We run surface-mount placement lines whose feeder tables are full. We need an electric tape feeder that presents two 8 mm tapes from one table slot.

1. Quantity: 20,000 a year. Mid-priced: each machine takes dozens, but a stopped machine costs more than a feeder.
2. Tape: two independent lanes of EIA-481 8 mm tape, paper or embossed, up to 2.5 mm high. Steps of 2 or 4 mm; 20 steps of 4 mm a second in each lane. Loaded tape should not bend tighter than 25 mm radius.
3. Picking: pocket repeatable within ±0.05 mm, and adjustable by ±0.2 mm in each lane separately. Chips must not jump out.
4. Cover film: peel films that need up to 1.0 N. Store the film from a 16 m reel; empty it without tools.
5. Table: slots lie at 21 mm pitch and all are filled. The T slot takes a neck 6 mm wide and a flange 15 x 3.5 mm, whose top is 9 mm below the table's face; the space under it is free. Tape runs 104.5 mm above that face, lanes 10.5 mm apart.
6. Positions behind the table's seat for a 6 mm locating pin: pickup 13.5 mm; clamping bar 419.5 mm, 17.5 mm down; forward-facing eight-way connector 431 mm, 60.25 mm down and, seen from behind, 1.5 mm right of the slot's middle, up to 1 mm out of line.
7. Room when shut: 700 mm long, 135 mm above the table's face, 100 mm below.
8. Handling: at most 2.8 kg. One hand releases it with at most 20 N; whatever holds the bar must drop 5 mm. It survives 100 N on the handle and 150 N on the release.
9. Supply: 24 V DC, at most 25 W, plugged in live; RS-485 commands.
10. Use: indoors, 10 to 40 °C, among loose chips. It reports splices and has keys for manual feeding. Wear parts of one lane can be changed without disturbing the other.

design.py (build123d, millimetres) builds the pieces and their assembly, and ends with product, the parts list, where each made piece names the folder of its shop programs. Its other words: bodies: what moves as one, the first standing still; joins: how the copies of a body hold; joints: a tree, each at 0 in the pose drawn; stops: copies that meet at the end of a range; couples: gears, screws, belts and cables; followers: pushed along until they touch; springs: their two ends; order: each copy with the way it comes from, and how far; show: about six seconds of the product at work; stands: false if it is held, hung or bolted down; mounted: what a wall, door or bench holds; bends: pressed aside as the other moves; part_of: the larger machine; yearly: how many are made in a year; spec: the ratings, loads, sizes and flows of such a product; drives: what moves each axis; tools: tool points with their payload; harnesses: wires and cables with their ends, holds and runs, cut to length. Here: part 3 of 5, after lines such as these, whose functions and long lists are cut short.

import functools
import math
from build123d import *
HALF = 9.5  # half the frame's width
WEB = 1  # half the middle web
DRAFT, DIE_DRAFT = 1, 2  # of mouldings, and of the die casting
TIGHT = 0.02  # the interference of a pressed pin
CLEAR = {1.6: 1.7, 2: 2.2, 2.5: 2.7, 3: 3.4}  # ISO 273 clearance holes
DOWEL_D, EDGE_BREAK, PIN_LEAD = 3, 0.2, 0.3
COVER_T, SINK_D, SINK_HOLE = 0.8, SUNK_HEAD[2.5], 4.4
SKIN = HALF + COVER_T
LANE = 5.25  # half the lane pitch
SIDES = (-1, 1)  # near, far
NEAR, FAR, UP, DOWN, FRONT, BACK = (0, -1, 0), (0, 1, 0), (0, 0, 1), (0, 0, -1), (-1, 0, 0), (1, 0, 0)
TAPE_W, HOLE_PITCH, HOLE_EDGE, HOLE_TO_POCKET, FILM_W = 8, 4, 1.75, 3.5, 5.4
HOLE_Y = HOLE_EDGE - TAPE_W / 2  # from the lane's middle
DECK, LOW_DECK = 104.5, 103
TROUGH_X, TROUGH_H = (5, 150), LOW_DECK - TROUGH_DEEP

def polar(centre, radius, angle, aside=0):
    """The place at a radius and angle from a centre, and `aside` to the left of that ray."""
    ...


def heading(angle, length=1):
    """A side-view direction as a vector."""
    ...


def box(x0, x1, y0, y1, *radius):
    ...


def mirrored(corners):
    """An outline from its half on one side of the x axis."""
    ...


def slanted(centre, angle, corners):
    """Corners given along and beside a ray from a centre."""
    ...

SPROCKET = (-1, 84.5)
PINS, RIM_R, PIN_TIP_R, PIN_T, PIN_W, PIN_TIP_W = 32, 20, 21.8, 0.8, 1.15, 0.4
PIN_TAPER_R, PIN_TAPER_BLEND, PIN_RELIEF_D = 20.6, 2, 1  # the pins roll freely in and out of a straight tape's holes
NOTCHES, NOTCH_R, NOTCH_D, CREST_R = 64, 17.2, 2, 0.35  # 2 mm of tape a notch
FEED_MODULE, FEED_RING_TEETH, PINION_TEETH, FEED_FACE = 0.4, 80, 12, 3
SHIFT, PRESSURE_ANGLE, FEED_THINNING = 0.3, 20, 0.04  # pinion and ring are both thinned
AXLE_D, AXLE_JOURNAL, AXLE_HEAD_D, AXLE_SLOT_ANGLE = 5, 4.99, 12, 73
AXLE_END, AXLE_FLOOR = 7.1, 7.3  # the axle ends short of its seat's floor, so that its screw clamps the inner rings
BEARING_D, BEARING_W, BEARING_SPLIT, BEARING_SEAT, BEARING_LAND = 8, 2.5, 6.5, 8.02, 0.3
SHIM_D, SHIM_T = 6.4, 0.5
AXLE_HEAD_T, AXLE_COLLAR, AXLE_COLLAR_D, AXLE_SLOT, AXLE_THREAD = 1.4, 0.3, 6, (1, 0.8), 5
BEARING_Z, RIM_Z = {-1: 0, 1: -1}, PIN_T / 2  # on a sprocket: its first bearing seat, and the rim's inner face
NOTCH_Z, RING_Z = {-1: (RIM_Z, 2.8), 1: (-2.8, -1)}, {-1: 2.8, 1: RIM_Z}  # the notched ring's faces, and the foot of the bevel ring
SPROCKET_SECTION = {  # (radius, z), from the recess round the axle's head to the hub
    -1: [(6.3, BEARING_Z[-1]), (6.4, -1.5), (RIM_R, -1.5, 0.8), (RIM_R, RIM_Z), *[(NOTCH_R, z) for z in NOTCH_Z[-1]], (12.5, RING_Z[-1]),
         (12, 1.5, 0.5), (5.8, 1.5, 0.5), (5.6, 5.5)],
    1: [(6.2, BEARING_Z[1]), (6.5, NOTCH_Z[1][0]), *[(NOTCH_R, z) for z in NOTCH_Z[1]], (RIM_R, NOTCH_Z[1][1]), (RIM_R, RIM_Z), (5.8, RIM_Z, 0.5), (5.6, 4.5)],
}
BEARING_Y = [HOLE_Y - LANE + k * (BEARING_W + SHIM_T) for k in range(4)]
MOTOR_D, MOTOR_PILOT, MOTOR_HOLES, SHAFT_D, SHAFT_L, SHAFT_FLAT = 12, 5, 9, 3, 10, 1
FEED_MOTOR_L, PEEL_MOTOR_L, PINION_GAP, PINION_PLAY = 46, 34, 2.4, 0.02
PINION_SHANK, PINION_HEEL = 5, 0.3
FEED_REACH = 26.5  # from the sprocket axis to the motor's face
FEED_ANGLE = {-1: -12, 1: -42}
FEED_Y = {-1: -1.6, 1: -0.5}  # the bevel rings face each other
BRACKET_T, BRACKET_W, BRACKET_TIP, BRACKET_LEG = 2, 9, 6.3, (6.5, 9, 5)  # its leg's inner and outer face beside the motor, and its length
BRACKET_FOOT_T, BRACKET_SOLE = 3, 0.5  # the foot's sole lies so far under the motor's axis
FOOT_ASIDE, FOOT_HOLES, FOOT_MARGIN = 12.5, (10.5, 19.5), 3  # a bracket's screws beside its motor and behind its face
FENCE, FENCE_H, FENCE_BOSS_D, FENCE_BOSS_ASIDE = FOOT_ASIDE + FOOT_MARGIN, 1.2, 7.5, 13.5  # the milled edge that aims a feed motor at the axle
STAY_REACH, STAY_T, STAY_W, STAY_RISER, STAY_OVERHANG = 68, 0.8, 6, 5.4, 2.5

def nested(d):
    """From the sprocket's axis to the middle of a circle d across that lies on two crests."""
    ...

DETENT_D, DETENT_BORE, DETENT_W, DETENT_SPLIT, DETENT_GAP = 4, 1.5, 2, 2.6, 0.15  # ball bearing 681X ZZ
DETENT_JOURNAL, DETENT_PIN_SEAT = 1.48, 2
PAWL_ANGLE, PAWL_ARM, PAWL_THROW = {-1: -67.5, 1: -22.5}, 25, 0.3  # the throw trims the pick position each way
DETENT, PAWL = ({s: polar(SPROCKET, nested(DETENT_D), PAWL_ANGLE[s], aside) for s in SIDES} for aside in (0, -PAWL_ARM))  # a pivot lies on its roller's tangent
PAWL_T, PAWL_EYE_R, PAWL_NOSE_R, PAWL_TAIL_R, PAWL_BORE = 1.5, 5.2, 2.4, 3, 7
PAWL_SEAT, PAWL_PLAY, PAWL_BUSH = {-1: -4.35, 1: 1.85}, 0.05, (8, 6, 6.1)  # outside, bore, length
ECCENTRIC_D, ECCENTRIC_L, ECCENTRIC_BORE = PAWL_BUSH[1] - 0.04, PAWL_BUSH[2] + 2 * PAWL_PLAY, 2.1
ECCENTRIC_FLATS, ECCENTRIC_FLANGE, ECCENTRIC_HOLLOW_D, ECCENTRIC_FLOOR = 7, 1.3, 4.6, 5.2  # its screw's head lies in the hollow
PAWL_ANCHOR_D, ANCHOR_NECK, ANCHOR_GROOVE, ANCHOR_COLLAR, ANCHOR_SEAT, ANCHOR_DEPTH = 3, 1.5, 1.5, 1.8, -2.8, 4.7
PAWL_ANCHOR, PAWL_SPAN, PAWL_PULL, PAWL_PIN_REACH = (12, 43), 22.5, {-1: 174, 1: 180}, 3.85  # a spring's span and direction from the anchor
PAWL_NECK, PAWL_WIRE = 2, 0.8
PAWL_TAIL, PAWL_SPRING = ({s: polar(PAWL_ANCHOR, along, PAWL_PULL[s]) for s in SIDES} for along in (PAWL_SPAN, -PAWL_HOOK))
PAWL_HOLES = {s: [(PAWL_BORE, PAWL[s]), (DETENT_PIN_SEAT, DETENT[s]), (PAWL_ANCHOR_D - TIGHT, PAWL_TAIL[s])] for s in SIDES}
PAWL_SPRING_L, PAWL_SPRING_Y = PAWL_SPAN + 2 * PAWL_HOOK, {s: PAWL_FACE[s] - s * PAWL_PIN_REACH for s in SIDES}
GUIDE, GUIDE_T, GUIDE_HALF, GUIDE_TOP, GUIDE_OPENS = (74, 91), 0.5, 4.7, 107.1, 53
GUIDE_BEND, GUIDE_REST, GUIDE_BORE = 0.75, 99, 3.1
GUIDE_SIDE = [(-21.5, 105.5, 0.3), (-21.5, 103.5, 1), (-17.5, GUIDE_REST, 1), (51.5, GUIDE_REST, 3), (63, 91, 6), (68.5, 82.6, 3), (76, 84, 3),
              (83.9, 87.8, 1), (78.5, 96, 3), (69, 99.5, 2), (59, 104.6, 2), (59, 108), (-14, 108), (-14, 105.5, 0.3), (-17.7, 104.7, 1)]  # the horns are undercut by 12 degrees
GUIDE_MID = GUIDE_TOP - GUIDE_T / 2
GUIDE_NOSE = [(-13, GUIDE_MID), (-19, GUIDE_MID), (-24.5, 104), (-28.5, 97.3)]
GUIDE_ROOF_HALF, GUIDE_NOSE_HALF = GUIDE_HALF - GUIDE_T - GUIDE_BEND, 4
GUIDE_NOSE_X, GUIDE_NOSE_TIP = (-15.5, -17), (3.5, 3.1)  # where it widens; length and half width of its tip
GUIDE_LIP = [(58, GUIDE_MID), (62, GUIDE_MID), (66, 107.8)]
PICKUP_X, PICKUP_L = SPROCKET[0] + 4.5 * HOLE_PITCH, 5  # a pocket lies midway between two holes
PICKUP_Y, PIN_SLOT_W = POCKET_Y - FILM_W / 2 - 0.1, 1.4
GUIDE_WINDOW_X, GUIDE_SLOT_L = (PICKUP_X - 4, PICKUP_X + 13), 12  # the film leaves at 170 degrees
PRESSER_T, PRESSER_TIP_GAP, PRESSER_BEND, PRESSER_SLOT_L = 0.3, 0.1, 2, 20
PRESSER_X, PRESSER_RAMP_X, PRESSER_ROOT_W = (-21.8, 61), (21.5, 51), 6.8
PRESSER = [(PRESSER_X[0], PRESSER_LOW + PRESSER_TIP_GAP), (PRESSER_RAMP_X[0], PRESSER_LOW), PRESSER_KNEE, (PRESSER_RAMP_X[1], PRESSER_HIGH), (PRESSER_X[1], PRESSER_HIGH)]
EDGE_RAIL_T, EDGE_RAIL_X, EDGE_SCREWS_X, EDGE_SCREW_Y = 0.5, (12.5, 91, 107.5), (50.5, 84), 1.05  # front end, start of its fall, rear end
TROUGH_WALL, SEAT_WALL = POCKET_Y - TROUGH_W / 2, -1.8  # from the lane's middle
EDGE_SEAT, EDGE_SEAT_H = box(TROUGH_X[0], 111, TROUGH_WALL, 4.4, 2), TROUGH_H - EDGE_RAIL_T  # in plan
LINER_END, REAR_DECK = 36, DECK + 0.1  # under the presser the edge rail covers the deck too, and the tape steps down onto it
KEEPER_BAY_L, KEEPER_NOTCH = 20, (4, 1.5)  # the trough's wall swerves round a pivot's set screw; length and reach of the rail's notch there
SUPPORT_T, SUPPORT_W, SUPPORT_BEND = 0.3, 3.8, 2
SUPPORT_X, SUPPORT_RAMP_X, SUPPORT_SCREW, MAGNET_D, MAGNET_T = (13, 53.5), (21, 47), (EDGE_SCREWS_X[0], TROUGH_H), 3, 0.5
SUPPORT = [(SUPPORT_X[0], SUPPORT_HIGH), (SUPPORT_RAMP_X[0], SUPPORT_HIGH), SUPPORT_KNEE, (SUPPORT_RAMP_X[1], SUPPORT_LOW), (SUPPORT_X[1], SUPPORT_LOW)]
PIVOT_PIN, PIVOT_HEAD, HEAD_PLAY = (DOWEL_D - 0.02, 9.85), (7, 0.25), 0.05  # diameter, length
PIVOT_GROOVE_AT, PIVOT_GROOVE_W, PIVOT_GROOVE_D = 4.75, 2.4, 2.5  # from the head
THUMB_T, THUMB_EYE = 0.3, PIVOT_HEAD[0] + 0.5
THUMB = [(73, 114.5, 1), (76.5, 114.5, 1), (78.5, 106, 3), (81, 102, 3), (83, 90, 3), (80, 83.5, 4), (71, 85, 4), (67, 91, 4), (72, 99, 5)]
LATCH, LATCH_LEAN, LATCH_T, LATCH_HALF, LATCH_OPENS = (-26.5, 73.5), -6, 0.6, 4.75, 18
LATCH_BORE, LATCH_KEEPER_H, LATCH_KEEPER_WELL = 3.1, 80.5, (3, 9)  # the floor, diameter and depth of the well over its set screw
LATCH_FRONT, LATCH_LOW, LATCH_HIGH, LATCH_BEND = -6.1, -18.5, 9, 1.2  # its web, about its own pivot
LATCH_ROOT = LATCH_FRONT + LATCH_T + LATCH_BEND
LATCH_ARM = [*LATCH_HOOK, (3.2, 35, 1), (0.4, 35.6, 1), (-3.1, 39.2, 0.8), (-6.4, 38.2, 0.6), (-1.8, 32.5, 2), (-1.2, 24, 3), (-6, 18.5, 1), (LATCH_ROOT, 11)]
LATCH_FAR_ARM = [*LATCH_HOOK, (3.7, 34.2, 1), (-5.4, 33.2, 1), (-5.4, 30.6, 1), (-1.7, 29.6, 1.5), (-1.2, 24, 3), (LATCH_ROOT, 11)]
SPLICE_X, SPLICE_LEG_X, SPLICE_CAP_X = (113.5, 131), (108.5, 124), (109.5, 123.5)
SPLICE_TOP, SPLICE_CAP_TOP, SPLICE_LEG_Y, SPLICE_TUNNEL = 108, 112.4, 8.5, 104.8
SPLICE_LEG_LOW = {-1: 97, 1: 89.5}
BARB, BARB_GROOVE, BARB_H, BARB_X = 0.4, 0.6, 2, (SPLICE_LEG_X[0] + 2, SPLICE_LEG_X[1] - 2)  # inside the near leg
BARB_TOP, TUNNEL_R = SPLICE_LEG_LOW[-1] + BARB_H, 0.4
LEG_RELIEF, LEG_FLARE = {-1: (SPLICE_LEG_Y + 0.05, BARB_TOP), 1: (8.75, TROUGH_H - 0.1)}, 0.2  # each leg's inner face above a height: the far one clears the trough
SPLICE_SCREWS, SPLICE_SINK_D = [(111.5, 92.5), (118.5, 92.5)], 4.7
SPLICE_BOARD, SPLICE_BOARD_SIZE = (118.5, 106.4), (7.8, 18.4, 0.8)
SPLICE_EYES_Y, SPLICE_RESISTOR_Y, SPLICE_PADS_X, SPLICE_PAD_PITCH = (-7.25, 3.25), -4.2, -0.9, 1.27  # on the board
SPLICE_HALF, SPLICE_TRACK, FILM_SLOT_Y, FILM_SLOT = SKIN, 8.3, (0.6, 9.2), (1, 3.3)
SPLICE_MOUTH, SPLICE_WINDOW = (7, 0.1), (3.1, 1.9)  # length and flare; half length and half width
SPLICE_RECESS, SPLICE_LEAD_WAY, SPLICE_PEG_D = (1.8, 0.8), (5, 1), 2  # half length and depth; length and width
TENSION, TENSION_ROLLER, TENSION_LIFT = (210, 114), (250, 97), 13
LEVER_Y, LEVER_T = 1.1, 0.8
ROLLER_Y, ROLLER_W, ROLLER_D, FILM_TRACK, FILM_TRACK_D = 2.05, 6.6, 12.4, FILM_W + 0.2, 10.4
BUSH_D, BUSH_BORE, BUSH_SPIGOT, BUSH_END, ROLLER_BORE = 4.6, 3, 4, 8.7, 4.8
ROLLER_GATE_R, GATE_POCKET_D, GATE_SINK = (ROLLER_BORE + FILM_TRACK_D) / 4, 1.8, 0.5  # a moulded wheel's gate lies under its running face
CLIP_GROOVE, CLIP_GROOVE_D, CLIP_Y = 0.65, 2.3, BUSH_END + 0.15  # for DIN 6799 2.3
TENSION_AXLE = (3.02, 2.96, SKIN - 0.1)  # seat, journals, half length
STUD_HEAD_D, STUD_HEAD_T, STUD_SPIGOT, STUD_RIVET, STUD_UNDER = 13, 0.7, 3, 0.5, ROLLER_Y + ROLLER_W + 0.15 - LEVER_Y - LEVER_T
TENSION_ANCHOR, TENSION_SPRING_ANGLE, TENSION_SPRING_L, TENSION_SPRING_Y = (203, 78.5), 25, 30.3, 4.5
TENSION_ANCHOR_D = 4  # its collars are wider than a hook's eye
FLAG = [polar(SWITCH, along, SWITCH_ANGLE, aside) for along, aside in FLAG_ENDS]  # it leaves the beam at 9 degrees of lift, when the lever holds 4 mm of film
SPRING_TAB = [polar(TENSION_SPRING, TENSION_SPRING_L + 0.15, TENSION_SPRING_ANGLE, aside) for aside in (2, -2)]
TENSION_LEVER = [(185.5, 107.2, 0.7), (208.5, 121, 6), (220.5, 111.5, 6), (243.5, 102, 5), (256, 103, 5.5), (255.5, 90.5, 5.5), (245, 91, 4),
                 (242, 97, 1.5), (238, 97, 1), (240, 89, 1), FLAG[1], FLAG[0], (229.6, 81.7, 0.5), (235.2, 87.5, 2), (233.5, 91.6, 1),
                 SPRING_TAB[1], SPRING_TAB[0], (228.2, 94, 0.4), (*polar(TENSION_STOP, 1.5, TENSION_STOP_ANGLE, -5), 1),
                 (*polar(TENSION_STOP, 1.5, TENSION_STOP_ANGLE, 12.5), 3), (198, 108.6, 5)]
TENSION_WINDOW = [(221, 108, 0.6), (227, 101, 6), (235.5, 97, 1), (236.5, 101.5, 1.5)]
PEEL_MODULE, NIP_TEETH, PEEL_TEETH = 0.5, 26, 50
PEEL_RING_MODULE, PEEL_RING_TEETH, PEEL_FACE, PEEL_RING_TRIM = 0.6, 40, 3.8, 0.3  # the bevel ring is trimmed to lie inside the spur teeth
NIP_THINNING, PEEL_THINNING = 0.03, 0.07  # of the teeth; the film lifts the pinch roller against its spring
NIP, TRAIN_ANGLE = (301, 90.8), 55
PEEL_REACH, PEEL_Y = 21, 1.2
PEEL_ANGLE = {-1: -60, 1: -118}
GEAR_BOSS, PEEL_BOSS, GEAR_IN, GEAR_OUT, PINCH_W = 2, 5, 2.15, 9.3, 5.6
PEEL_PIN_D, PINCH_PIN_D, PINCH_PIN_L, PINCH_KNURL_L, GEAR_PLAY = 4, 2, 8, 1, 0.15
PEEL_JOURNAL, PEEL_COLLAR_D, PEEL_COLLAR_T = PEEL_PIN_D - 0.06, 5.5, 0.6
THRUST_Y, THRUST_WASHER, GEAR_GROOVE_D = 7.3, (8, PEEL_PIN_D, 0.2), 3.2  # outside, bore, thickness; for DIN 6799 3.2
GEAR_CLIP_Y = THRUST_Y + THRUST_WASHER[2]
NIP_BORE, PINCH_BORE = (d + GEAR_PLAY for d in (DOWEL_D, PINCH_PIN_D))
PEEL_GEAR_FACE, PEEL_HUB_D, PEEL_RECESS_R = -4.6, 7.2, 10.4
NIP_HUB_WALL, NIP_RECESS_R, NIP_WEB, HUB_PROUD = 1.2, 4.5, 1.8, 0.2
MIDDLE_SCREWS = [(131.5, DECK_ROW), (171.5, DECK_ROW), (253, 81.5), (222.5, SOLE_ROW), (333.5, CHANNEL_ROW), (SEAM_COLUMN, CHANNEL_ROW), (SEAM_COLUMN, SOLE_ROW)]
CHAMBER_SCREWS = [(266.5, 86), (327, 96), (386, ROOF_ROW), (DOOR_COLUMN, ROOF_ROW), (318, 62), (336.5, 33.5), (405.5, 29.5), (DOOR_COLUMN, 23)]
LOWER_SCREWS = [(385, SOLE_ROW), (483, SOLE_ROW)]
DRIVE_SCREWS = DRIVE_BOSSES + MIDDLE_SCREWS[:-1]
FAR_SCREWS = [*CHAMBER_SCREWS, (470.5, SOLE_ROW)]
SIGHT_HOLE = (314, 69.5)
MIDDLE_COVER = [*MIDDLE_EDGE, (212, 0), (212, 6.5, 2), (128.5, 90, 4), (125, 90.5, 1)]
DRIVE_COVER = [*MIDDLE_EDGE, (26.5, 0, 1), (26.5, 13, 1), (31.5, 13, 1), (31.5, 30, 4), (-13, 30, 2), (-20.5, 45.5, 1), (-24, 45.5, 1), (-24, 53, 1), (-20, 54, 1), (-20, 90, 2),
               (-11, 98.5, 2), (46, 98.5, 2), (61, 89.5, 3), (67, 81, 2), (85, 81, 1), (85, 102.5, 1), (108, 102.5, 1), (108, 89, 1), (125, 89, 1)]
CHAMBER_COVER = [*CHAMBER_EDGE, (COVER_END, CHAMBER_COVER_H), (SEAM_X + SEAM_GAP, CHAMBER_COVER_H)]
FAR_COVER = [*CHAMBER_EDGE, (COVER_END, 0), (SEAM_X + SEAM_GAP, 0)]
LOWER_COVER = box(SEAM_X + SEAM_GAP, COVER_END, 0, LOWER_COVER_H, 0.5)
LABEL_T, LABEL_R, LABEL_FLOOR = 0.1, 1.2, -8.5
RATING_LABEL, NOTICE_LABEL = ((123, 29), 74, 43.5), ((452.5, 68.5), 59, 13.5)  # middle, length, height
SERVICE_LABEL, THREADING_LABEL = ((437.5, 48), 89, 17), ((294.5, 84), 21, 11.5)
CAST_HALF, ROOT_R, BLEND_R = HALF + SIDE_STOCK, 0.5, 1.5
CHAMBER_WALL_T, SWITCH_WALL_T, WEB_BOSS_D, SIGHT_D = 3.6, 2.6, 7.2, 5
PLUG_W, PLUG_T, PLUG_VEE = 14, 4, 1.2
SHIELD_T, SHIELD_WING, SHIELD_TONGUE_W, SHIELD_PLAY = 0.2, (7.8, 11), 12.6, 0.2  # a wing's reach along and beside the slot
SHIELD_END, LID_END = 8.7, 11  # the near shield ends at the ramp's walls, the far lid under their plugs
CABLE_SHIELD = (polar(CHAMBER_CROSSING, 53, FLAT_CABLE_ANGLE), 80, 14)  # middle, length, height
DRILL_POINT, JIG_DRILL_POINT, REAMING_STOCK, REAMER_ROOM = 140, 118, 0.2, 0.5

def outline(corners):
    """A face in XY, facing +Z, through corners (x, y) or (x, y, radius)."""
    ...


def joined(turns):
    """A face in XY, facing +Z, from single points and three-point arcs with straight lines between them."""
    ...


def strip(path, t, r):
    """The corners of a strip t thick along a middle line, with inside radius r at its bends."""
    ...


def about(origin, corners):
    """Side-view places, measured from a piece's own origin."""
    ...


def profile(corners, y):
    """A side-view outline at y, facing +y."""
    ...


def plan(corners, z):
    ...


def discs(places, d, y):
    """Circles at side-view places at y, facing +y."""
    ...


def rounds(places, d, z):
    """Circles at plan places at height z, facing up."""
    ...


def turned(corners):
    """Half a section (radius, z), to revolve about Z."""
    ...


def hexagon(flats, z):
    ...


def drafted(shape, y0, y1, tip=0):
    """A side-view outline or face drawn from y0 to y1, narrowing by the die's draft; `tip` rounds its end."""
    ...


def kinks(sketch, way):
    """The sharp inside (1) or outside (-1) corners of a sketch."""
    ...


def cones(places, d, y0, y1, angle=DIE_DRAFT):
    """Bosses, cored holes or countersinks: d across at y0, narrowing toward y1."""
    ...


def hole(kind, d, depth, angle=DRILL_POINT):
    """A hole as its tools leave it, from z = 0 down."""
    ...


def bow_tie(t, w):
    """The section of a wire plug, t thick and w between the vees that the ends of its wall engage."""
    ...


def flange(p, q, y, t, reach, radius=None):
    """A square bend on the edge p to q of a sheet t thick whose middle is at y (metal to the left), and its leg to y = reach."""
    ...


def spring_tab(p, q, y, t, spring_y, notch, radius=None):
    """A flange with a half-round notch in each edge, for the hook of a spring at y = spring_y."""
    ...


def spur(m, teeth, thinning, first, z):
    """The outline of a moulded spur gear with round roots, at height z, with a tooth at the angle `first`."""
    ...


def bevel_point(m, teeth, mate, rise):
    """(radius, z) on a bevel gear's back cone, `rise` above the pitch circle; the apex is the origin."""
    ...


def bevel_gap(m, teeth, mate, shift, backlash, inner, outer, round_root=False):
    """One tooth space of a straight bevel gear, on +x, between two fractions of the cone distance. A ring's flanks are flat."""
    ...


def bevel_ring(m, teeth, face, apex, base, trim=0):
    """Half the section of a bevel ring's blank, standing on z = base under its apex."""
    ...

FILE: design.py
# ================================================================ covers and labels
def cover(corners, screws, s, holes=()):
    """A flat cover on side s, countersunk for flush M2.5 screws; its inner face is y = 0."""
    with BuildPart() as sheet:
        extrude(profile(corners, 0), s * COVER_T)
        extrude(discs(screws, SINK_HOLE, 0) + discs(holes, SIGHT_D, 0), s * COVER_T, mode=Mode.SUBTRACT)
        add(cones(screws, SINK_D, s * COVER_T, 0, 45), mode=Mode.SUBTRACT)
    return sheet.part


def make_middle_cover():
    return cover(MIDDLE_COVER, MIDDLE_SCREWS, -1)


def make_chamber_cover():
    return cover(CHAMBER_COVER, CHAMBER_SCREWS, -1, [SIGHT_HOLE])


def make_lower_cover():
    return cover(LOWER_COVER, LOWER_SCREWS, -1)


def make_drive_cover():
    return cover(DRIVE_COVER, DRIVE_SCREWS, 1)


def make_far_cover():
    return cover(FAR_COVER, FAR_SCREWS, 1)


def label(size):
    _, length, height = size
    with BuildPart() as film:
        with BuildSketch():
            RectangleRounded(length, height, LABEL_R)
        extrude(amount=LABEL_T)
    return film.part


def make_rating_label():
    return label(RATING_LABEL)


def make_notice_label():
    return label(NOTICE_LABEL)


def make_service_label():
    return label(SERVICE_LABEL)


def make_threading_label():
    return label(THREADING_LABEL)


def duct_wall(end):
    """One wall of the wires' duct across the ramp. Its wings lie flush in the web, and its tongues in the slot."""
    (wing, reach), half = SHIELD_WING, SHIELD_TONGUE_W / 2
    with BuildPart() as sheet:
        extrude([outline(box(-wing, wing, -reach, reach, 1)), outline(box(-end, end, -half, half, 0.5))], SHIELD_T)
    return sheet.part


def make_wire_shield():
    """Bonded into the web's near face."""
    return duct_wall(SHIELD_END)


def make_wire_lid():
    """Laid into the web's far face over the wires; the two plugs hold its tongues down."""
    return duct_wall(LID_END)


def make_cable_shield():
    """Stuck over the flat cable's groove, so that waste film cannot drag the cable out."""
    return label(CABLE_SHIELD)


def make_wire_plug():
    """Closes a wall's notch over the wires; the wall's ends lie in its vees, and the cover holds it in."""
    with BuildPart() as plug:
        add(drafted(bow_tie(PLUG_T, PLUG_W + 0.3), 0, WEB - HALF))
    return plug.part


# ================================================================ feed drive
def notched_ring(z):
    """The track of a pawl's roller: round notches between round crests, with a notch on +x."""
    notch, crest = Vector(nested(NOTCH_D), 0), Vector(*polar((0, 0), NOTCH_R - CREST_R, 180 / NOTCHES))
    blend, step = crest + (notch - crest).normalized() * CREST_R, 360 / NOTCHES
    r, half = blend.length, blend.get_angle(notch)
    arcs = [[(r, -half), (notch.X - NOTCH_D / 2, 0), (r, half)], [(r, half), (NOTCH_R, step / 2), (r, step - half)]]
    return Plane.XY.offset(z) * joined([[polar((0, 0), r, k * step + a) for r, a in arc] for k in range(NOTCHES) for arc in arcs])


def pin_flank(stock=0):
    """One side of the sprocket's pin on +x, from inside the rim to its tip."""
    return [(RIM_R - PIN_RELIEF_D, -PIN_W / 2 - stock), (PIN_TAPER_R, -PIN_W / 2 - stock, PIN_TAPER_BLEND), (PIN_TIP_R + stock, -PIN_TIP_W / 2 - stock)]

def sprocket_moulding(s, stock=0):
    """Pin wheel, plain ring and bevel ring in one. The pins lie at z = 0, and +z looks at the pinion."""
    apex = -s * (FEED_Y[s] - s * LANE - HOLE_Y)
    section = [(r + stock * (r == NOTCH_R), *rest) for r, *rest in SPROCKET_SECTION[s]]
    with BuildPart() as wheel:
        revolve(turned(section + bearing_bore(BEARING_Z[s], stock)), Axis.Z)
        revolve(bevel_ring(FEED_MODULE, FEED_RING_TEETH, FEED_FACE, apex, RING_Z[s]), Axis.Z)
        extrude([plan(slanted((0, 0), 360 * k / PINS, mirrored(pin_flank(stock))), -PIN_T / 2) for k in range(PINS)], PIN_T)
        with Locations((0, 0, apex)), PolarLocations(0, FEED_RING_TEETH, s * FEED_ANGLE[s]):
            add(bevel_gap(FEED_MODULE, FEED_RING_TEETH, PINION_TEETH, -SHIFT, FEED_THINNING, 0.79, 1.015), mode=Mode.SUBTRACT)
    return wheel.part


def sprocket(s):
    """Pins and notches are finished in one set-up; the cutter leaves a relief at each side of a pin."""
    (low, high), moulding = NOTCH_Z[s], sprocket_moulding(s)
    reliefs = [polar((0, 0), RIM_R, 360 * k / PINS, side * (PIN_W + PIN_RELIEF_D) / 2) for k in range(PINS) for side in SIDES]
    with BuildPart() as wheel:
        add(moulding)
        extrude(Face(Wire.make_circle(NOTCH_R + 1, Plane.XY.offset(low)), [notched_ring(low).outer_wire()]), high - low, dir=UP, mode=Mode.SUBTRACT)
        extrude(rounds(reliefs, PIN_RELIEF_D, s * PIN_T / 2), -2 * s * PIN_T, mode=Mode.SUBTRACT)
    return wheel.part


def bearing_bore(z, stock):
    """Two bearing seats, from the top down to z. The lower outer ring lies against the land; the upper is bonded where a weight on it takes up the pair's play."""
    seat, land = BEARING_SEAT / 2 - stock, BEARING_D / 2 - 0.4
    low, high = z + BEARING_W, z + BEARING_W + BEARING_LAND
    return [(seat, low + SHIM_T + BEARING_W), (seat, high), (land, high), (land, low), (seat, low), (seat, z)]


def make_near_sprocket():
    return sprocket(-1)


def make_far_sprocket():
    return sprocket(1)


def make_sprocket_axle():
    """Its collar bears on the first inner ring at z = 0; an M2.5 screw draws it into the frame."""
    r, collar, head, top, end = AXLE_JOURNAL / 2, AXLE_COLLAR_D / 2, AXLE_HEAD_D / 2, -AXLE_COLLAR - AXLE_HEAD_T, AXLE_END - BEARING_Y[0]
    with BuildPart() as axle:
        revolve(turned([(0, top), (head, top, 0.4), (head, -AXLE_COLLAR, 0.2), (collar, -AXLE_COLLAR), (collar, 0), (r, 0),
                        (r, end - 0.3), (r - 0.3, end), (0, end)]), Axis.Z)
        add(Pos(0, 0, end) * hole("tap", 2.5, AXLE_THREAD, JIG_DRILL_POINT), mode=Mode.SUBTRACT)
        extrude(plan(box(-head - 1, head + 1, -AXLE_SLOT[0] / 2, AXLE_SLOT[0] / 2), top), AXLE_SLOT[1], mode=Mode.SUBTRACT)
    return axle.part


def tube(outside, bore, length):
    with BuildPart() as ring:
        with BuildSketch():
            Circle(outside / 2)
            Circle(bore / 2, mode=Mode.SUBTRACT)
        extrude(amount=length)
    return ring.part


def make_bearing_shim():
    return tube(SHIM_D, AXLE_D + 0.1, SHIM_T)


def make_mesh_shim():
    """Lies behind a sprocket's bearings and sets the depth of its bevel mesh: chosen from 0.3 to 0.7 in steps of 0.025, for 0.05 to 0.1 of backlash."""
    return tube(SHIM_D, AXLE_D + 0.1, SHIM_T)


def d_section(z, play=0):
    """The section of a motor's shaft or a pinion's bore, with its flat."""
    r, flat = (SHAFT_D + play) / 2, SHAFT_FLAT + play / 2
    y = math.sqrt(r ** 2 - flat ** 2)
    return Plane.XY.offset(z) * joined([[(flat, y), (-r, 0), (flat, -y)]])


def pinion(m, mate, face, reach, backlash):
    """A bevel pinion on a shank with a D bore. The origin is the apex of its cones."""
    r, z = bevel_point(m, PINION_TEETH, mate, m * (1 + SHIFT))
    heel, toe, end = -m * mate / 2 - PINION_HEEL, face - m * mate / 2, PINION_GAP - reach
    with BuildPart() as gear:
        revolve(turned([(0, toe), (r * toe / z, toe), (r, z), (r, heel), (0, heel)]), Axis.Z)
        with PolarLocations(0, PINION_TEETH, 180 / PINION_TEETH):
            add(bevel_gap(m, PINION_TEETH, mate, SHIFT, backlash, 0.62, 1.08), mode=Mode.SUBTRACT)
        extrude(rounds([(0, 0)], PINION_SHANK, heel), end - heel, taper=DRAFT / 2)
        extrude(d_section(end, PINION_PLAY), SHAFT_L - PINION_GAP, mode=Mode.SUBTRACT)
    return gear.part


def make_feed_pinion():
    """Case-hardened steel, so that it does not gall on the stainless ring; the mesh is packed with PTFE grease."""
    return pinion(FEED_MODULE, FEED_RING_TEETH, FEED_FACE, FEED_REACH, FEED_THINNING)


def make_peel_pinion():
    return pinion(PEEL_RING_MODULE, PEEL_RING_TEETH, PEEL_FACE, PEEL_REACH, 0.04)


def bracket_outlines(x):
    """The face plate with its leg, and the foot, at a level x across the feeder."""
    (inner, outer, leg), end = BRACKET_LEG, -FOOT_HOLES[1] - FOOT_MARGIN
    angle = [(BRACKET_TIP, 0, 0.3), (BRACKET_TIP, BRACKET_T, 0.3), (-outer, BRACKET_T, 1), (-outer, -leg, 0.5), (-inner, -leg), (-inner, 0, 0.4)]
    foot = [(-outer, 0), (-FENCE, -leg - BRACKET_T, 2), (-FENCE, end, 2), (-inner, end, 2), (-inner, -leg), (-outer, -leg, 0.5)]
    return [Plane.YZ.offset(x) * outline(corners) for corners in (angle, foot)]


def make_near_motor_bracket():
    """A solid angle. The motor's face bears on z = 0; the foot lies beside the motor, with its outer edge against the frame's fence."""
    with BuildPart() as bracket:
        extrude(bracket_outlines(-BRACKET_W / 2)[0], BRACKET_W)
        extrude(bracket_outlines(-BRACKET_SOLE)[1], BRACKET_FOOT_T)
        extrude(rounds([(0, 0)], MOTOR_PILOT, 0) + rounds([(0, s * MOTOR_HOLES / 2) for s in SIDES], CLEAR[1.6], 0), BRACKET_T, mode=Mode.SUBTRACT)
        with BuildSketch(Plane.YZ):
            with Locations(*[(-FOOT_ASIDE, -back) for back in FOOT_HOLES]):
                Circle(CLEAR[2.5] / 2)
        extrude(amount=BRACKET_W, both=True, mode=Mode.SUBTRACT)
    return bracket.part


def make_far_motor_bracket():
    with BuildPart() as bracket:
        add(make_near_motor_bracket())
        mirror(about=Plane.YZ, mode=Mode.REPLACE)
    return bracket.part


def make_motor_stay():
    """Holds a feed motor's tail on its saddle; the origin is under its screw."""
    t, top = STAY_T, BRACKET_SOLE + (MOTOR_D + STAY_T) / 2
    with BuildPart() as stay:
        extrude(profile(strip([(-FOOT_MARGIN, t / 2), (STAY_RISER, t / 2), (STAY_RISER, top), (FOOT_ASIDE + STAY_OVERHANG, top)], t, t), -STAY_W / 2), STAY_W)
        extrude(rounds([(0, 0)], CLEAR[2.5], 0), t, mode=Mode.SUBTRACT)
    return stay.part


def pawl(s):
    """A bell crank. Its roller lies on two crests of the sprocket with 13 N, and seats it with 0.095 N m from either side: 4.7 N against the tape's 3.2."""
    arms = zip(about(PAWL[s], [DETENT[s], PAWL_TAIL[s]]), (PAWL_NOSE_R, PAWL_TAIL_R))
    with BuildPart() as crank:
        with BuildSketch(Plane.XZ) as blank:
            Circle(PAWL_EYE_R)
            for (x, h), r in arms:
                SlotCenterPoint((x / 2, h / 2), (x, h), 2 * r)
            fillet(kinks(blank.sketch_local, 1), PAWL_T)
        extrude(amount=-PAWL_T)
        for d, place in PAWL_HOLES[s]:
            extrude(discs(about(PAWL[s], [place]), d, 0), PAWL_T, mode=Mode.SUBTRACT)
    return crank.part


def make_near_pawl():
    return pawl(-1)


def make_far_pawl():
    return pawl(1)


def make_pawl_bush():
    """Pressed into the pawl up to its shoulder. The spring pulls within its length, and so cannot cock the pawl."""
    r, bore, spigot, end = PAWL_BUSH[0] / 2, PAWL_BUSH[1] / 2, (PAWL_BORE + TIGHT) / 2, PAWL_BUSH[2]
    with BuildPart() as bush:
        revolve(turned([(bore, 0), (spigot - EDGE_BREAK, 0), (spigot, EDGE_BREAK), (spigot, PAWL_T), (r, PAWL_T), (r, end), (bore, end)]), Axis.Z)
    return bush.part


def make_pawl_eccentric():
    """A pawl's greased pivot, which stands on its own boss at z = 0. A tube spanner from the far side turns it to shift that lane's pick position,
    and holds it while a key through the tube tightens its screw."""
    with BuildPart() as pivot:
        extrude(rounds([(0, 0)], ECCENTRIC_D, 0), ECCENTRIC_L)
        extrude(hexagon(ECCENTRIC_FLATS, ECCENTRIC_L), ECCENTRIC_FLANGE)
        extrude(rounds([(0, 0)], ECCENTRIC_HOLLOW_D, ECCENTRIC_FLOOR), ECCENTRIC_L, mode=Mode.SUBTRACT)
        extrude(rounds([(PAWL_THROW, 0)], ECCENTRIC_BORE, 0), ECCENTRIC_L, mode=Mode.SUBTRACT)
    return pivot.part


def make_detent_pin():
    """Pressed into the pawl, flush at z = 0; the roller's inner ring is bonded on against its shoulder."""
    seat, r, shoulder = (DETENT_PIN_SEAT + TIGHT) / 2, DETENT_JOURNAL / 2, PAWL_T + DETENT_GAP
    end = shoulder + DETENT_W
    with BuildPart() as pin:
        revolve(turned([(0, 0), (seat, 0), (seat, shoulder), (r, shoulder), (r, end - EDGE_BREAK), (r - EDGE_BREAK, end), (0, end)]), Axis.Z)
    return pin.part


def spring_anchor(d, neck, start, grooves):
    """A pin that is pressed in with its end at z = start first; a spring's hook lies in each groove."""
    r, end = d / 2, max(grooves) + ANCHOR_COLLAR
    with BuildPart() as pin:
        revolve(turned([(0, start), (r - EDGE_BREAK, start), (r, start + EDGE_BREAK), (r, end), (0, end)]), Axis.Z)
        revolve([turned(box(neck / 2, r, z - ANCHOR_GROOVE / 2, z + ANCHOR_GROOVE / 2)) for z in grooves], Axis.Z, mode=Mode.SUBTRACT)
    return pin.part


def make_pawl_pin():
    return spring_anchor(PAWL_ANCHOR_D, PAWL_NECK, 0, [PAWL_PIN_REACH])


def make_pawl_anchor():
    return spring_anchor(PAWL_ANCHOR_D, PAWL_NECK, ANCHOR_SEAT - ANCHOR_DEPTH, PAWL_SPRING_Y.values())


# ================================================================ tape guides and latches
def pin_slot(length, z):
    """The sprocket pins' way through the guide or its leaf, in plan about the guide's pivot."""
    x = SPROCKET[0] - GUIDE[0]
    return plan(box(x - length / 2, x + length / 2, HOLE_Y - PIN_SLOT_W / 2, HOLE_Y + PIN_SLOT_W / 2, 0.5), z)


def guide_nose():
    """It widens ahead of the channel's bends, and tapers at its tip."""
    *_, knee, tip = path = about(GUIDE, GUIDE_NOSE)
    (root, top), slope = path[0], math.degrees(math.atan2(knee[1] - tip[1], knee[0] - tip[0]))
    (neck, wide), (taper, half) = (x - GUIDE[0] for x in GUIDE_NOSE_X), GUIDE_NOSE_TIP
    with BuildPart(mode=Mode.PRIVATE) as nose:
        extrude(profile(strip(path, GUIDE_T, 4), 0), GUIDE_NOSE_HALF, both=True)
        for s in SIDES:
            shoulder = [(root, s * GUIDE_ROOF_HALF), (neck, s * GUIDE_ROOF_HALF), (wide, s * GUIDE_NOSE_HALF), (root, s * GUIDE_NOSE_HALF)]
            lead = [(0, s * half), (taper, s * GUIDE_NOSE_HALF), (0, s * GUIDE_NOSE_HALF)]
            extrude([plan(shoulder, top), Plane((tip[0], 0, tip[1]), x_dir=heading(slope), z_dir=heading(slope + 90)) * outline(lead)], GUIDE_T, both=True, mode=Mode.SUBTRACT)
    return nose.part


def make_tape_guide():
    """A channel that lies over the tape; its origin is on the pivot, in the lane's middle."""
    t, half, top = GUIDE_T, GUIDE_HALF - GUIDE_T / 2, GUIDE_MID - GUIDE[1]
    window_x, under_bends = [x - GUIDE[0] for x in GUIDE_WINDOW_X], top - t - GUIDE_BEND
    with BuildPart() as guide:
        # channel, trimmed to its side view
        extrude(Plane.YZ.offset(-100) * outline(strip([(-half, -10), (-half, top), (half, top), (half, -10)], t, GUIDE_BEND)), 115)
        extrude(profile(about(GUIDE, GUIDE_SIDE), -LANE), 2 * LANE, mode=Mode.INTERSECT)
        # the near flange backs the thumb lever, and clears the sprocket
        extrude(profile(about(GUIDE, THUMB), -GUIDE_HALF), t)
        with BuildSketch(Plane.XZ):
            with Locations(*about(GUIDE, [SPROCKET])):
                Circle(RIM_R + 1)
                Rectangle(3 * RIM_R, 2 * RIM_R - 1, mode=Mode.INTERSECT)
        extrude(amount=LANE, mode=Mode.SUBTRACT)
        # slot for the pins; window for the nozzle and the peeled film
        extrude([pin_slot(GUIDE_SLOT_L, under_bends), plan(box(*window_x, PICKUP_Y, TAPE_W, 1), under_bends)], 2, mode=Mode.SUBTRACT)
        # the lip leads the tape in; the nose turns it down, and centres the guide between the latch's arms
        extrude(profile(strip(about(GUIDE, GUIDE_LIP), t, 4), 0), GUIDE_ROOF_HALF, both=True)
        add(guide_nose())
        extrude(discs([(0, 0)], GUIDE_BORE, -LANE), 2 * LANE, mode=Mode.SUBTRACT)
    return guide.part


def make_presser_leaf():
    """Welded under the guide's roof, with its tip under the nose. Its heel presses the tape on the deck just behind the pickup."""
    (tip, _), (heel, _), _, (root, _), (end, _) = path = about(GUIDE, PRESSER)
    pickup, high = PICKUP_X - GUIDE[0], GUIDE_TOP - GUIDE[1]
    edge = [(tip, TAPE_W / 2, 1), (heel + 3, TAPE_W / 2), (root - 3, PRESSER_ROOT_W / 2), (end, PRESSER_ROOT_W / 2, 0.5)]
    with BuildPart() as leaf:
        extrude(profile(strip(path, PRESSER_T, PRESSER_BEND), -LANE), 2 * LANE)
        extrude(outline(mirrored(edge)), high, mode=Mode.INTERSECT)
        extrude(pin_slot(PRESSER_SLOT_L, 0), high, mode=Mode.SUBTRACT)
        # pickup window; the film folds back over its rear edge
        extrude(outline(box(pickup - PICKUP_L / 2, pickup + PICKUP_L / 2, PICKUP_Y, TAPE_W, 0.3)), high, mode=Mode.SUBTRACT)
    return leaf.part


def make_support_leaf():
    """Holds the magnet against the pocket's floor, too lightly to lift the tape; embossed pockets press it down into the trough. Its origin is under its screw."""
    tip, end = (x - SUPPORT_SCREW[0] for x in SUPPORT_X)
    with BuildPart() as leaf:
        extrude(profile(strip(about(SUPPORT_SCREW, SUPPORT), SUPPORT_T, SUPPORT_BEND), 0), SUPPORT_W, both=True)
        extrude(outline(box(tip, end, -SUPPORT_W / 2, SUPPORT_W / 2, 0.5)), DECK - TROUGH_H, mode=Mode.INTERSECT)
        Hole(CLEAR[1.6] / 2)
    return leaf.part


def make_edge_rail():
    """A renewable steel lining of the trough. Its upright carries the tape's narrow edge, and under the presser its flange carries the other.
    Its origin is on its seat, in the lane's middle."""
    t, (x0, fall, x1), high, (notch, reach) = EDGE_RAIL_T, EDGE_RAIL_X, DECK - EDGE_SEAT_H, KEEPER_NOTCH
    wall, upright = TROUGH_WALL - 0.05 - t / 2, (TAPE_W - t) / 2
    inner, angle = TROUGH_WALL + 0.05, [(upright, t / 2), (upright, high)]
    with BuildPart() as rail:
        extrude(Plane.YZ.offset(x0) * outline(strip([(-TAPE_W / 2, high - t / 2), (wall, high - t / 2), (wall, t / 2), *angle], t, t)), LINER_END - x0)
        extrude(Plane.YZ.offset(LINER_END) * outline(strip([(inner, t / 2), *angle], t, t)), x1 - LINER_END)
        extrude(profile([(x0, 0), (x1, 0), (x1, LOW_DECK - EDGE_SEAT_H - 0.3, 0.5), (fall, high, 10), (x0, high)], -LANE), 2 * LANE, mode=Mode.INTERSECT)
        # relief behind the flange's bend, notch over the pivot's set screw, and screw holes
        extrude([outline(box(LINER_END, LINER_END + 3 * t, -LANE, inner + 2 * t, t)), outline(box(GUIDE[0] - notch / 2, GUIDE[0] + notch / 2, -LANE, reach, 1.5))], t, mode=Mode.SUBTRACT)
        extrude(rounds([(x, EDGE_SCREW_Y) for x in EDGE_SCREWS_X], CLEAR[1.6], 0), t, mode=Mode.SUBTRACT)
    return rail.part


def make_thumb_lever():
    """Welded to the guide's near ear, which it doubles; the head of the near pivot pin lies in its eye."""
    with BuildPart() as lever:
        extrude(profile(about(GUIDE, THUMB), 0), -THUMB_T)
        extrude(discs([(0, 0)], THUMB_EYE, 0), -THUMB_T, mode=Mode.SUBTRACT)
    return lever.part


def make_guide_latch():
    """Hooks over both the guide's horns; the empty tape slides down in front of its web."""
    t, half, web = LATCH_T, LATCH_HALF - LATCH_T / 2, LATCH_FRONT + LATCH_T / 2
    with BuildPart() as latch:
        extrude(plan(strip([(LATCH_ROOT + t, -half), (web, -half), (web, half), (LATCH_ROOT + t, half)], t, LATCH_BEND), LATCH_LOW), LATCH_HIGH - LATCH_LOW)
        extrude(profile(LATCH_ARM, -LATCH_HALF), t)
        extrude(profile(LATCH_FAR_ARM, LATCH_HALF), -t)
        extrude(discs([(0, 0)], LATCH_BORE, -LATCH_HALF), 2 * LATCH_HALF, mode=Mode.SUBTRACT)
    return latch.part


def make_pivot_pin():
    """Carries one guide or latch. It is pushed in by hand from its lane's side, and a set screw in its groove holds its head, at z = 0, clear of the ear."""
    (d, length), (head, high), groove = PIVOT_PIN, PIVOT_HEAD, [PIVOT_GROOVE_AT + s * PIVOT_GROOVE_W / 2 for s in SIDES]
    with BuildPart() as pin:
        revolve(turned([(0, -high), (head / 2, -high, EDGE_BREAK), (head / 2, 0), (d / 2, 0), (d / 2, length - PIN_LEAD), ((d - PIN_LEAD) / 2, length), (0, length)]), Axis.Z)
        revolve(turned(box(PIVOT_GROOVE_D / 2, d, *groove)), Axis.Z, mode=Mode.SUBTRACT)
    return pin.part


# ================================================================ splice sensor
def splice_tunnel(s):
    """A tape's way through the housing, which widens and rises toward its mouth."""
    (x0, low), (x1, top), (_, roof) = about(SPLICE_BOARD, [(SPLICE_X[0], LOW_DECK), (SPLICE_X[1], SPLICE_TOP - 1), (0, SPLICE_TUNNEL)])
    y0, y1, (lead_in, flare) = s * LANE - SPLICE_TRACK / 2, s * LANE + SPLICE_TRACK / 2, SPLICE_MOUTH
    track = Solid.extrude(plan([(x0, y0), (x1, y0 - flare), (x1, y1 + flare), (x0, y1)], low), (0, 0, top - low))
    tunnel = (track & Solid.extrude(profile([(x0, low), (x1, low), (x1, top), (x1 - lead_in, roof + 0.1), (x0, roof)], -SKIN), (0, 2 * SKIN, 0))).solid()
    return tunnel.fillet(TUNNEL_R, [edge for edge in tunnel.edges() if edge.center().Z > roof and abs((edge % 0).X) > 0.5])


def leg_relief(s):
    """The room under the housing from its middle to one leg, which widens toward the oncoming tape."""
    (y, low), (x0, x1) = LEG_RELIEF[s], (x - SPLICE_BOARD[0] for x in SPLICE_LEG_X)
    return Solid.extrude(plan([(x0, 0), (x1, 0), (x1, s * (y + LEG_FLARE)), (x0, s * y)], low - SPLICE_BOARD[1]), (0, 0, LOW_DECK - low))


def splice_moulding():
    (x0, low), (x1, top) = about(SPLICE_BOARD, [(SPLICE_X[0], LOW_DECK), (SPLICE_X[1], SPLICE_TOP)])
    bed_x, bed_y = (size / 2 + 0.1 for size in SPLICE_BOARD_SIZE[:2])
    (window_x, window_y), (recess_x, recess_deep) = SPLICE_WINDOW, SPLICE_RECESS
    legs_x, screws = [x - SPLICE_BOARD[0] for x in SPLICE_LEG_X], about(SPLICE_BOARD, SPLICE_SCREWS)
    root, crest = -SPLICE_LEG_Y - 0.1, BARB - SPLICE_LEG_Y
    barb = [(root, SPLICE_LEG_LOW[-1]), (crest, BARB_TOP - 0.8), (crest, BARB_TOP), (root, BARB_TOP)]
    with BuildPart() as housing:
        extrude(plan(box(x0, x1, -SPLICE_HALF, SPLICE_HALF), low), top - low, taper=DRAFT / 2)
        for s, eye in zip(SIDES, SPLICE_EYES_Y):
            # tunnel, window over the feed holes, and leg
            add(splice_tunnel(s), mode=Mode.SUBTRACT)
            extrude(plan(box(-window_x, window_x, eye - window_y, eye + window_y), 0), -2, mode=Mode.SUBTRACT)
            extrude(plan(box(*legs_x, s * SPLICE_LEG_Y, s * SPLICE_HALF), low), SPLICE_LEG_LOW[s] - LOW_DECK, taper=DRAFT / 2)
        # the near leg's barb snaps into the frame's groove, so that both legs hold the housing down
        extrude(Plane.YZ.offset(BARB_X[0] - SPLICE_BOARD[0]) * outline(about((0, SPLICE_BOARD[1]), barb)), BARB_X[1] - BARB_X[0])
        add([leg_relief(s) for s in SIDES], mode=Mode.SUBTRACT)
        # bed for the board, and room for its resistor
        extrude(outline(box(-bed_x, bed_x, -bed_y, bed_y)), top, mode=Mode.SUBTRACT)
        extrude(outline(box(-recess_x, recess_x, SPLICE_EYES_Y[0], SPLICE_RESISTOR_Y + 1)), -recess_deep, mode=Mode.SUBTRACT)
        # two countersunk screws through the far leg
        extrude(discs(screws, CLEAR[2], SPLICE_HALF), -2, mode=Mode.SUBTRACT)
        add(cones(screws, SPLICE_SINK_D, SPLICE_HALF, SPLICE_HALF - 1.3, 45), mode=Mode.SUBTRACT)
    return housing.part


def make_splice_housing():
    """Straddles both tapes; its origin is under the middle of its board. The leads go down inside the wall between the lanes."""
    moulding = splice_moulding()
    with BuildPart() as housing:
        add(moulding)
        with BuildSketch():
            with Locations((SPLICE_PADS_X, 0)):
                SlotOverall(*SPLICE_LEAD_WAY)
        extrude(amount=LOW_DECK - SPLICE_BOARD[1], mode=Mode.SUBTRACT)
    return housing.part


def make_splice_cap():
    """Shuts the board in and holds it down by two pegs; the peeled films run through its slots."""
    x0, x1 = (x - SPLICE_BOARD[0] for x in SPLICE_CAP_X)
    with BuildPart() as cap:
        extrude(outline(box(x0, x1, -SPLICE_HALF, SPLICE_HALF, 0.5)), SPLICE_CAP_TOP - SPLICE_TOP, taper=DRAFT)
        fillet(cap.edges().group_by(Axis.Z)[-1], 0.3)
        for s in SIDES:
            extrude(Plane.YZ.offset(x0) * outline(box(*(s * y for y in FILM_SLOT_Y), *FILM_SLOT, 0.4)), x1 - x0, taper=DRAFT / 2, mode=Mode.SUBTRACT)
        extrude(rounds([(0, s * LANE) for s in SIDES], SPLICE_PEG_D, 0), SPLICE_BOARD[1] + SPLICE_BOARD_SIZE[2] - SPLICE_TOP)
        fillet(cap.edges(Select.LAST).filter_by(GeomType.CIRCLE).group_by(Axis.Z)[-1], ROOT_R)
    return cap.part


def make_splice_board():
    with BuildPart() as board:
        Box(*SPLICE_BOARD_SIZE, align=(Align.CENTER, Align.CENTER, Align.MIN))
    return board.part


# ================================================================ film tensioner
def tension_lever(s):
    """Arm, stop nose, spring tab and flag; its inner face is y = 0."""
    t = LEVER_T
    with BuildPart() as lever:
        extrude(profile(about(TENSION, TENSION_LEVER), 0), s * t)
        extrude(profile(about(TENSION, TENSION_WINDOW), 0), s * t, mode=Mode.SUBTRACT)
        add([flange(*about(TENSION, FLAG), s * t / 2, t, s * 5.6), spring_tab(*about(TENSION, SPRING_TAB), s * t / 2, t, s * (TENSION_SPRING_Y - LEVER_Y), 0.9)])
        extrude(discs([(0, 0)], BUSH_SPIGOT, 0) + discs(about(TENSION, [TENSION_ROLLER]), STUD_SPIGOT, 0), s * t, mode=Mode.SUBTRACT)
        add(cones([(0, 0)], BUSH_D, 0, s * t, 45), mode=Mode.SUBTRACT)
    return lever.part


def make_near_tension_lever():
    return tension_lever(-1)


def make_far_tension_lever():
    return tension_lever(1)


def make_lever_bush():
    """Its spigot is flared into the tension lever's countersink; the guide roller turns on it."""
    r, spigot, bore, end = BUSH_D / 2, BUSH_SPIGOT / 2, BUSH_BORE / 2, BUSH_END - LEVER_Y
    with BuildPart() as bush:
        revolve(turned([(bore, 0), (r, 0), (spigot, r - spigot), (spigot, LEVER_T), (r, LEVER_T), (r, end), (bore, end)]), Axis.Z)
    return bush.part

def make_tension_axle():
    """Its middle is pressed through the web; a lever's bush runs on each half."""
    seat, r, groove, end = TENSION_AXLE[0] / 2, TENSION_AXLE[1] / 2, CLIP_GROOVE_D / 2, TENSION_AXLE[2]
    half = [(seat, WEB), (r, WEB + 0.1), (r, CLIP_Y), (groove, CLIP_Y), (groove, CLIP_Y + CLIP_GROOVE), (r, CLIP_Y + CLIP_GROOVE),
            (r, end - EDGE_BREAK), (r - EDGE_BREAK, end), (0, end)]
    with BuildPart() as axle:
        revolve(turned(mirrored(half)), Axis.Z)
    return axle.part


def make_tension_anchor():
    return spring_anchor(TENSION_ANCHOR_D, ANCHOR_NECK, -TENSION_SPRING_Y - ANCHOR_COLLAR, (-TENSION_SPRING_Y, TENSION_SPRING_Y))


def make_film_roller():
    r, track, bore, rim = ROLLER_D / 2, FILM_TRACK_D / 2, ROLLER_BORE / 2, (ROLLER_W - FILM_TRACK) / 2
    with BuildPart() as roller:
        revolve(turned([(bore, 0), (r, 0), (r, rim), (track, rim + 0.25, 0.3), (track, ROLLER_W - rim - 0.25, 0.3), (r, ROLLER_W - rim),
                        (r, ROLLER_W), (bore, ROLLER_W)]), Axis.Z)
        extrude(rounds([(ROLLER_GATE_R, 0)], GATE_POCKET_D, 0), GATE_SINK, mode=Mode.SUBTRACT)
    return roller.part


def make_roller_stud():
    """Riveted into the lever, on which its shoulder bears at z = 0; its wide head keeps the roller on."""
    r, head, spigot, under = BUSH_D / 2, STUD_HEAD_D / 2, STUD_SPIGOT / 2, STUD_UNDER
    rivet = [(0, -LEVER_T - STUD_RIVET), (spigot + STUD_RIVET, -LEVER_T - STUD_RIVET, 0.3), (spigot + STUD_RIVET, -LEVER_T), (spigot, -LEVER_T)]
    with BuildPart() as stud:
        revolve(turned([*rivet, (spigot, 0), (r, 0), (r, under), (head, under), (head, under + STUD_HEAD_T, 0.3), (0, under + STUD_HEAD_T)]), Axis.Z)
    return stud.part


# ================================================================ peel drive and nip release
def peel_gear(bore):
    """Spur gear with a bevel ring on its face; the origin is the ring's apex. The floor of its recess runs against a thrust washer."""
    back, floor, face, hub = PEEL_Y - GEAR_OUT + HUB_PROUD, PEEL_Y - THRUST_Y, PEEL_GEAR_FACE, PEEL_Y - GEAR_IN
    first = PEEL_ANGLE[-1] - TRAIN_ANGLE + 180 / PEEL_TEETH
    with BuildPart() as gear:
        extrude(spur(PEEL_MODULE, PEEL_TEETH, PEEL_THINNING, first, face), back - face)
        revolve(bevel_ring(PEEL_RING_MODULE, PEEL_RING_TEETH, PEEL_FACE, 0, face, PEEL_RING_TRIM), Axis.Z)
        with PolarLocations(0, PEEL_RING_TEETH):
            add(bevel_gap(PEEL_RING_MODULE, PEEL_RING_TEETH, PINION_TEETH, -SHIFT, 0.06, 0.62, 1.01, round_root=True), mode=Mode.SUBTRACT)
        revolve(turned([(0, back), (PEEL_RECESS_R, back), (PEEL_RECESS_R - 0.2, floor, ROOT_R), (0, floor)]), Axis.Z, mode=Mode.SUBTRACT)
        revolve(turned([(0, face), (PEEL_HUB_D / 2 + 1, face - 0.1), (PEEL_HUB_D / 2 + 1, face), (PEEL_HUB_D / 2, face, ROOT_R), (PEEL_HUB_D / 2, hub), (0, hub)]), Axis.Z)
        extrude(rounds([(0, 0)], bore, back), hub - back, mode=Mode.SUBTRACT)
    return gear.part


def make_peel_gear():
    return peel_gear(PEEL_PIN_D)


def make_peel_gear_pin():
    """Pressed through the web up to its collar, so that its grooves place both peel gears in their bevel meshes."""
    seat, r, collar, groove, shoulder = (PEEL_PIN_D + TIGHT) / 2, PEEL_JOURNAL / 2, PEEL_COLLAR_D / 2, GEAR_GROOVE_D / 2, GEAR_BOSS - PEEL_COLLAR_T
    journal = [(r, GEAR_BOSS), (r, GEAR_CLIP_Y), (groove, GEAR_CLIP_Y), (groove, GEAR_CLIP_Y + CLIP_GROOVE), (r, GEAR_CLIP_Y + CLIP_GROOVE),
               (r, GEAR_OUT - EDGE_BREAK), (r - EDGE_BREAK, GEAR_OUT), (0, GEAR_OUT)]
    with BuildPart() as pin:
        revolve(turned([(seat, EDGE_BREAK - GEAR_BOSS), (seat, shoulder), (collar, shoulder), (collar, GEAR_BOSS), *mirrored(journal)]), Axis.Z)
    return pin.part


def toothed_roller(width, bore):
    """A spur gear that is cored from both faces down to a middle web."""
    hub = bore / 2 + NIP_HUB_WALL
    with BuildPart() as roller:
        extrude(spur(PEEL_MODULE, NIP_TEETH, NIP_THINNING, 0, HUB_PROUD), width - 2 * HUB_PROUD)
        extrude(rounds([(0, 0)], 2 * hub, 0), width)
        for z0, z1 in ((0, (width - NIP_WEB) / 2), (width, (width + NIP_WEB) / 2)):
            revolve(turned([(hub, z0), (NIP_RECESS_R, z0), (NIP_RECESS_R - 0.1, z1, 0.4), (hub + 0.1, z1, 0.4)]), Axis.Z, mode=Mode.SUBTRACT)
        extrude(rounds([(0, 0)], bore, 0), width, mode=Mode.SUBTRACT)
    return roller.part


def make_nip_roller():
    return toothed_roller(GEAR_OUT - GEAR_IN, NIP_BORE)


def make_pinch_roller():
    """A notch in the hub's end keeps the gate's stub off the fork."""
    r = PINCH_BORE / 2 + 2 * NIP_HUB_WALL
    with BuildPart() as roller:
        add(toothed_roller(PINCH_W, PINCH_BORE))
        extrude(plan([(0, 0), (r, -r / 2), (r, r / 2)], PINCH_W), -GATE_SINK, mode=Mode.SUBTRACT)
    return roller.part
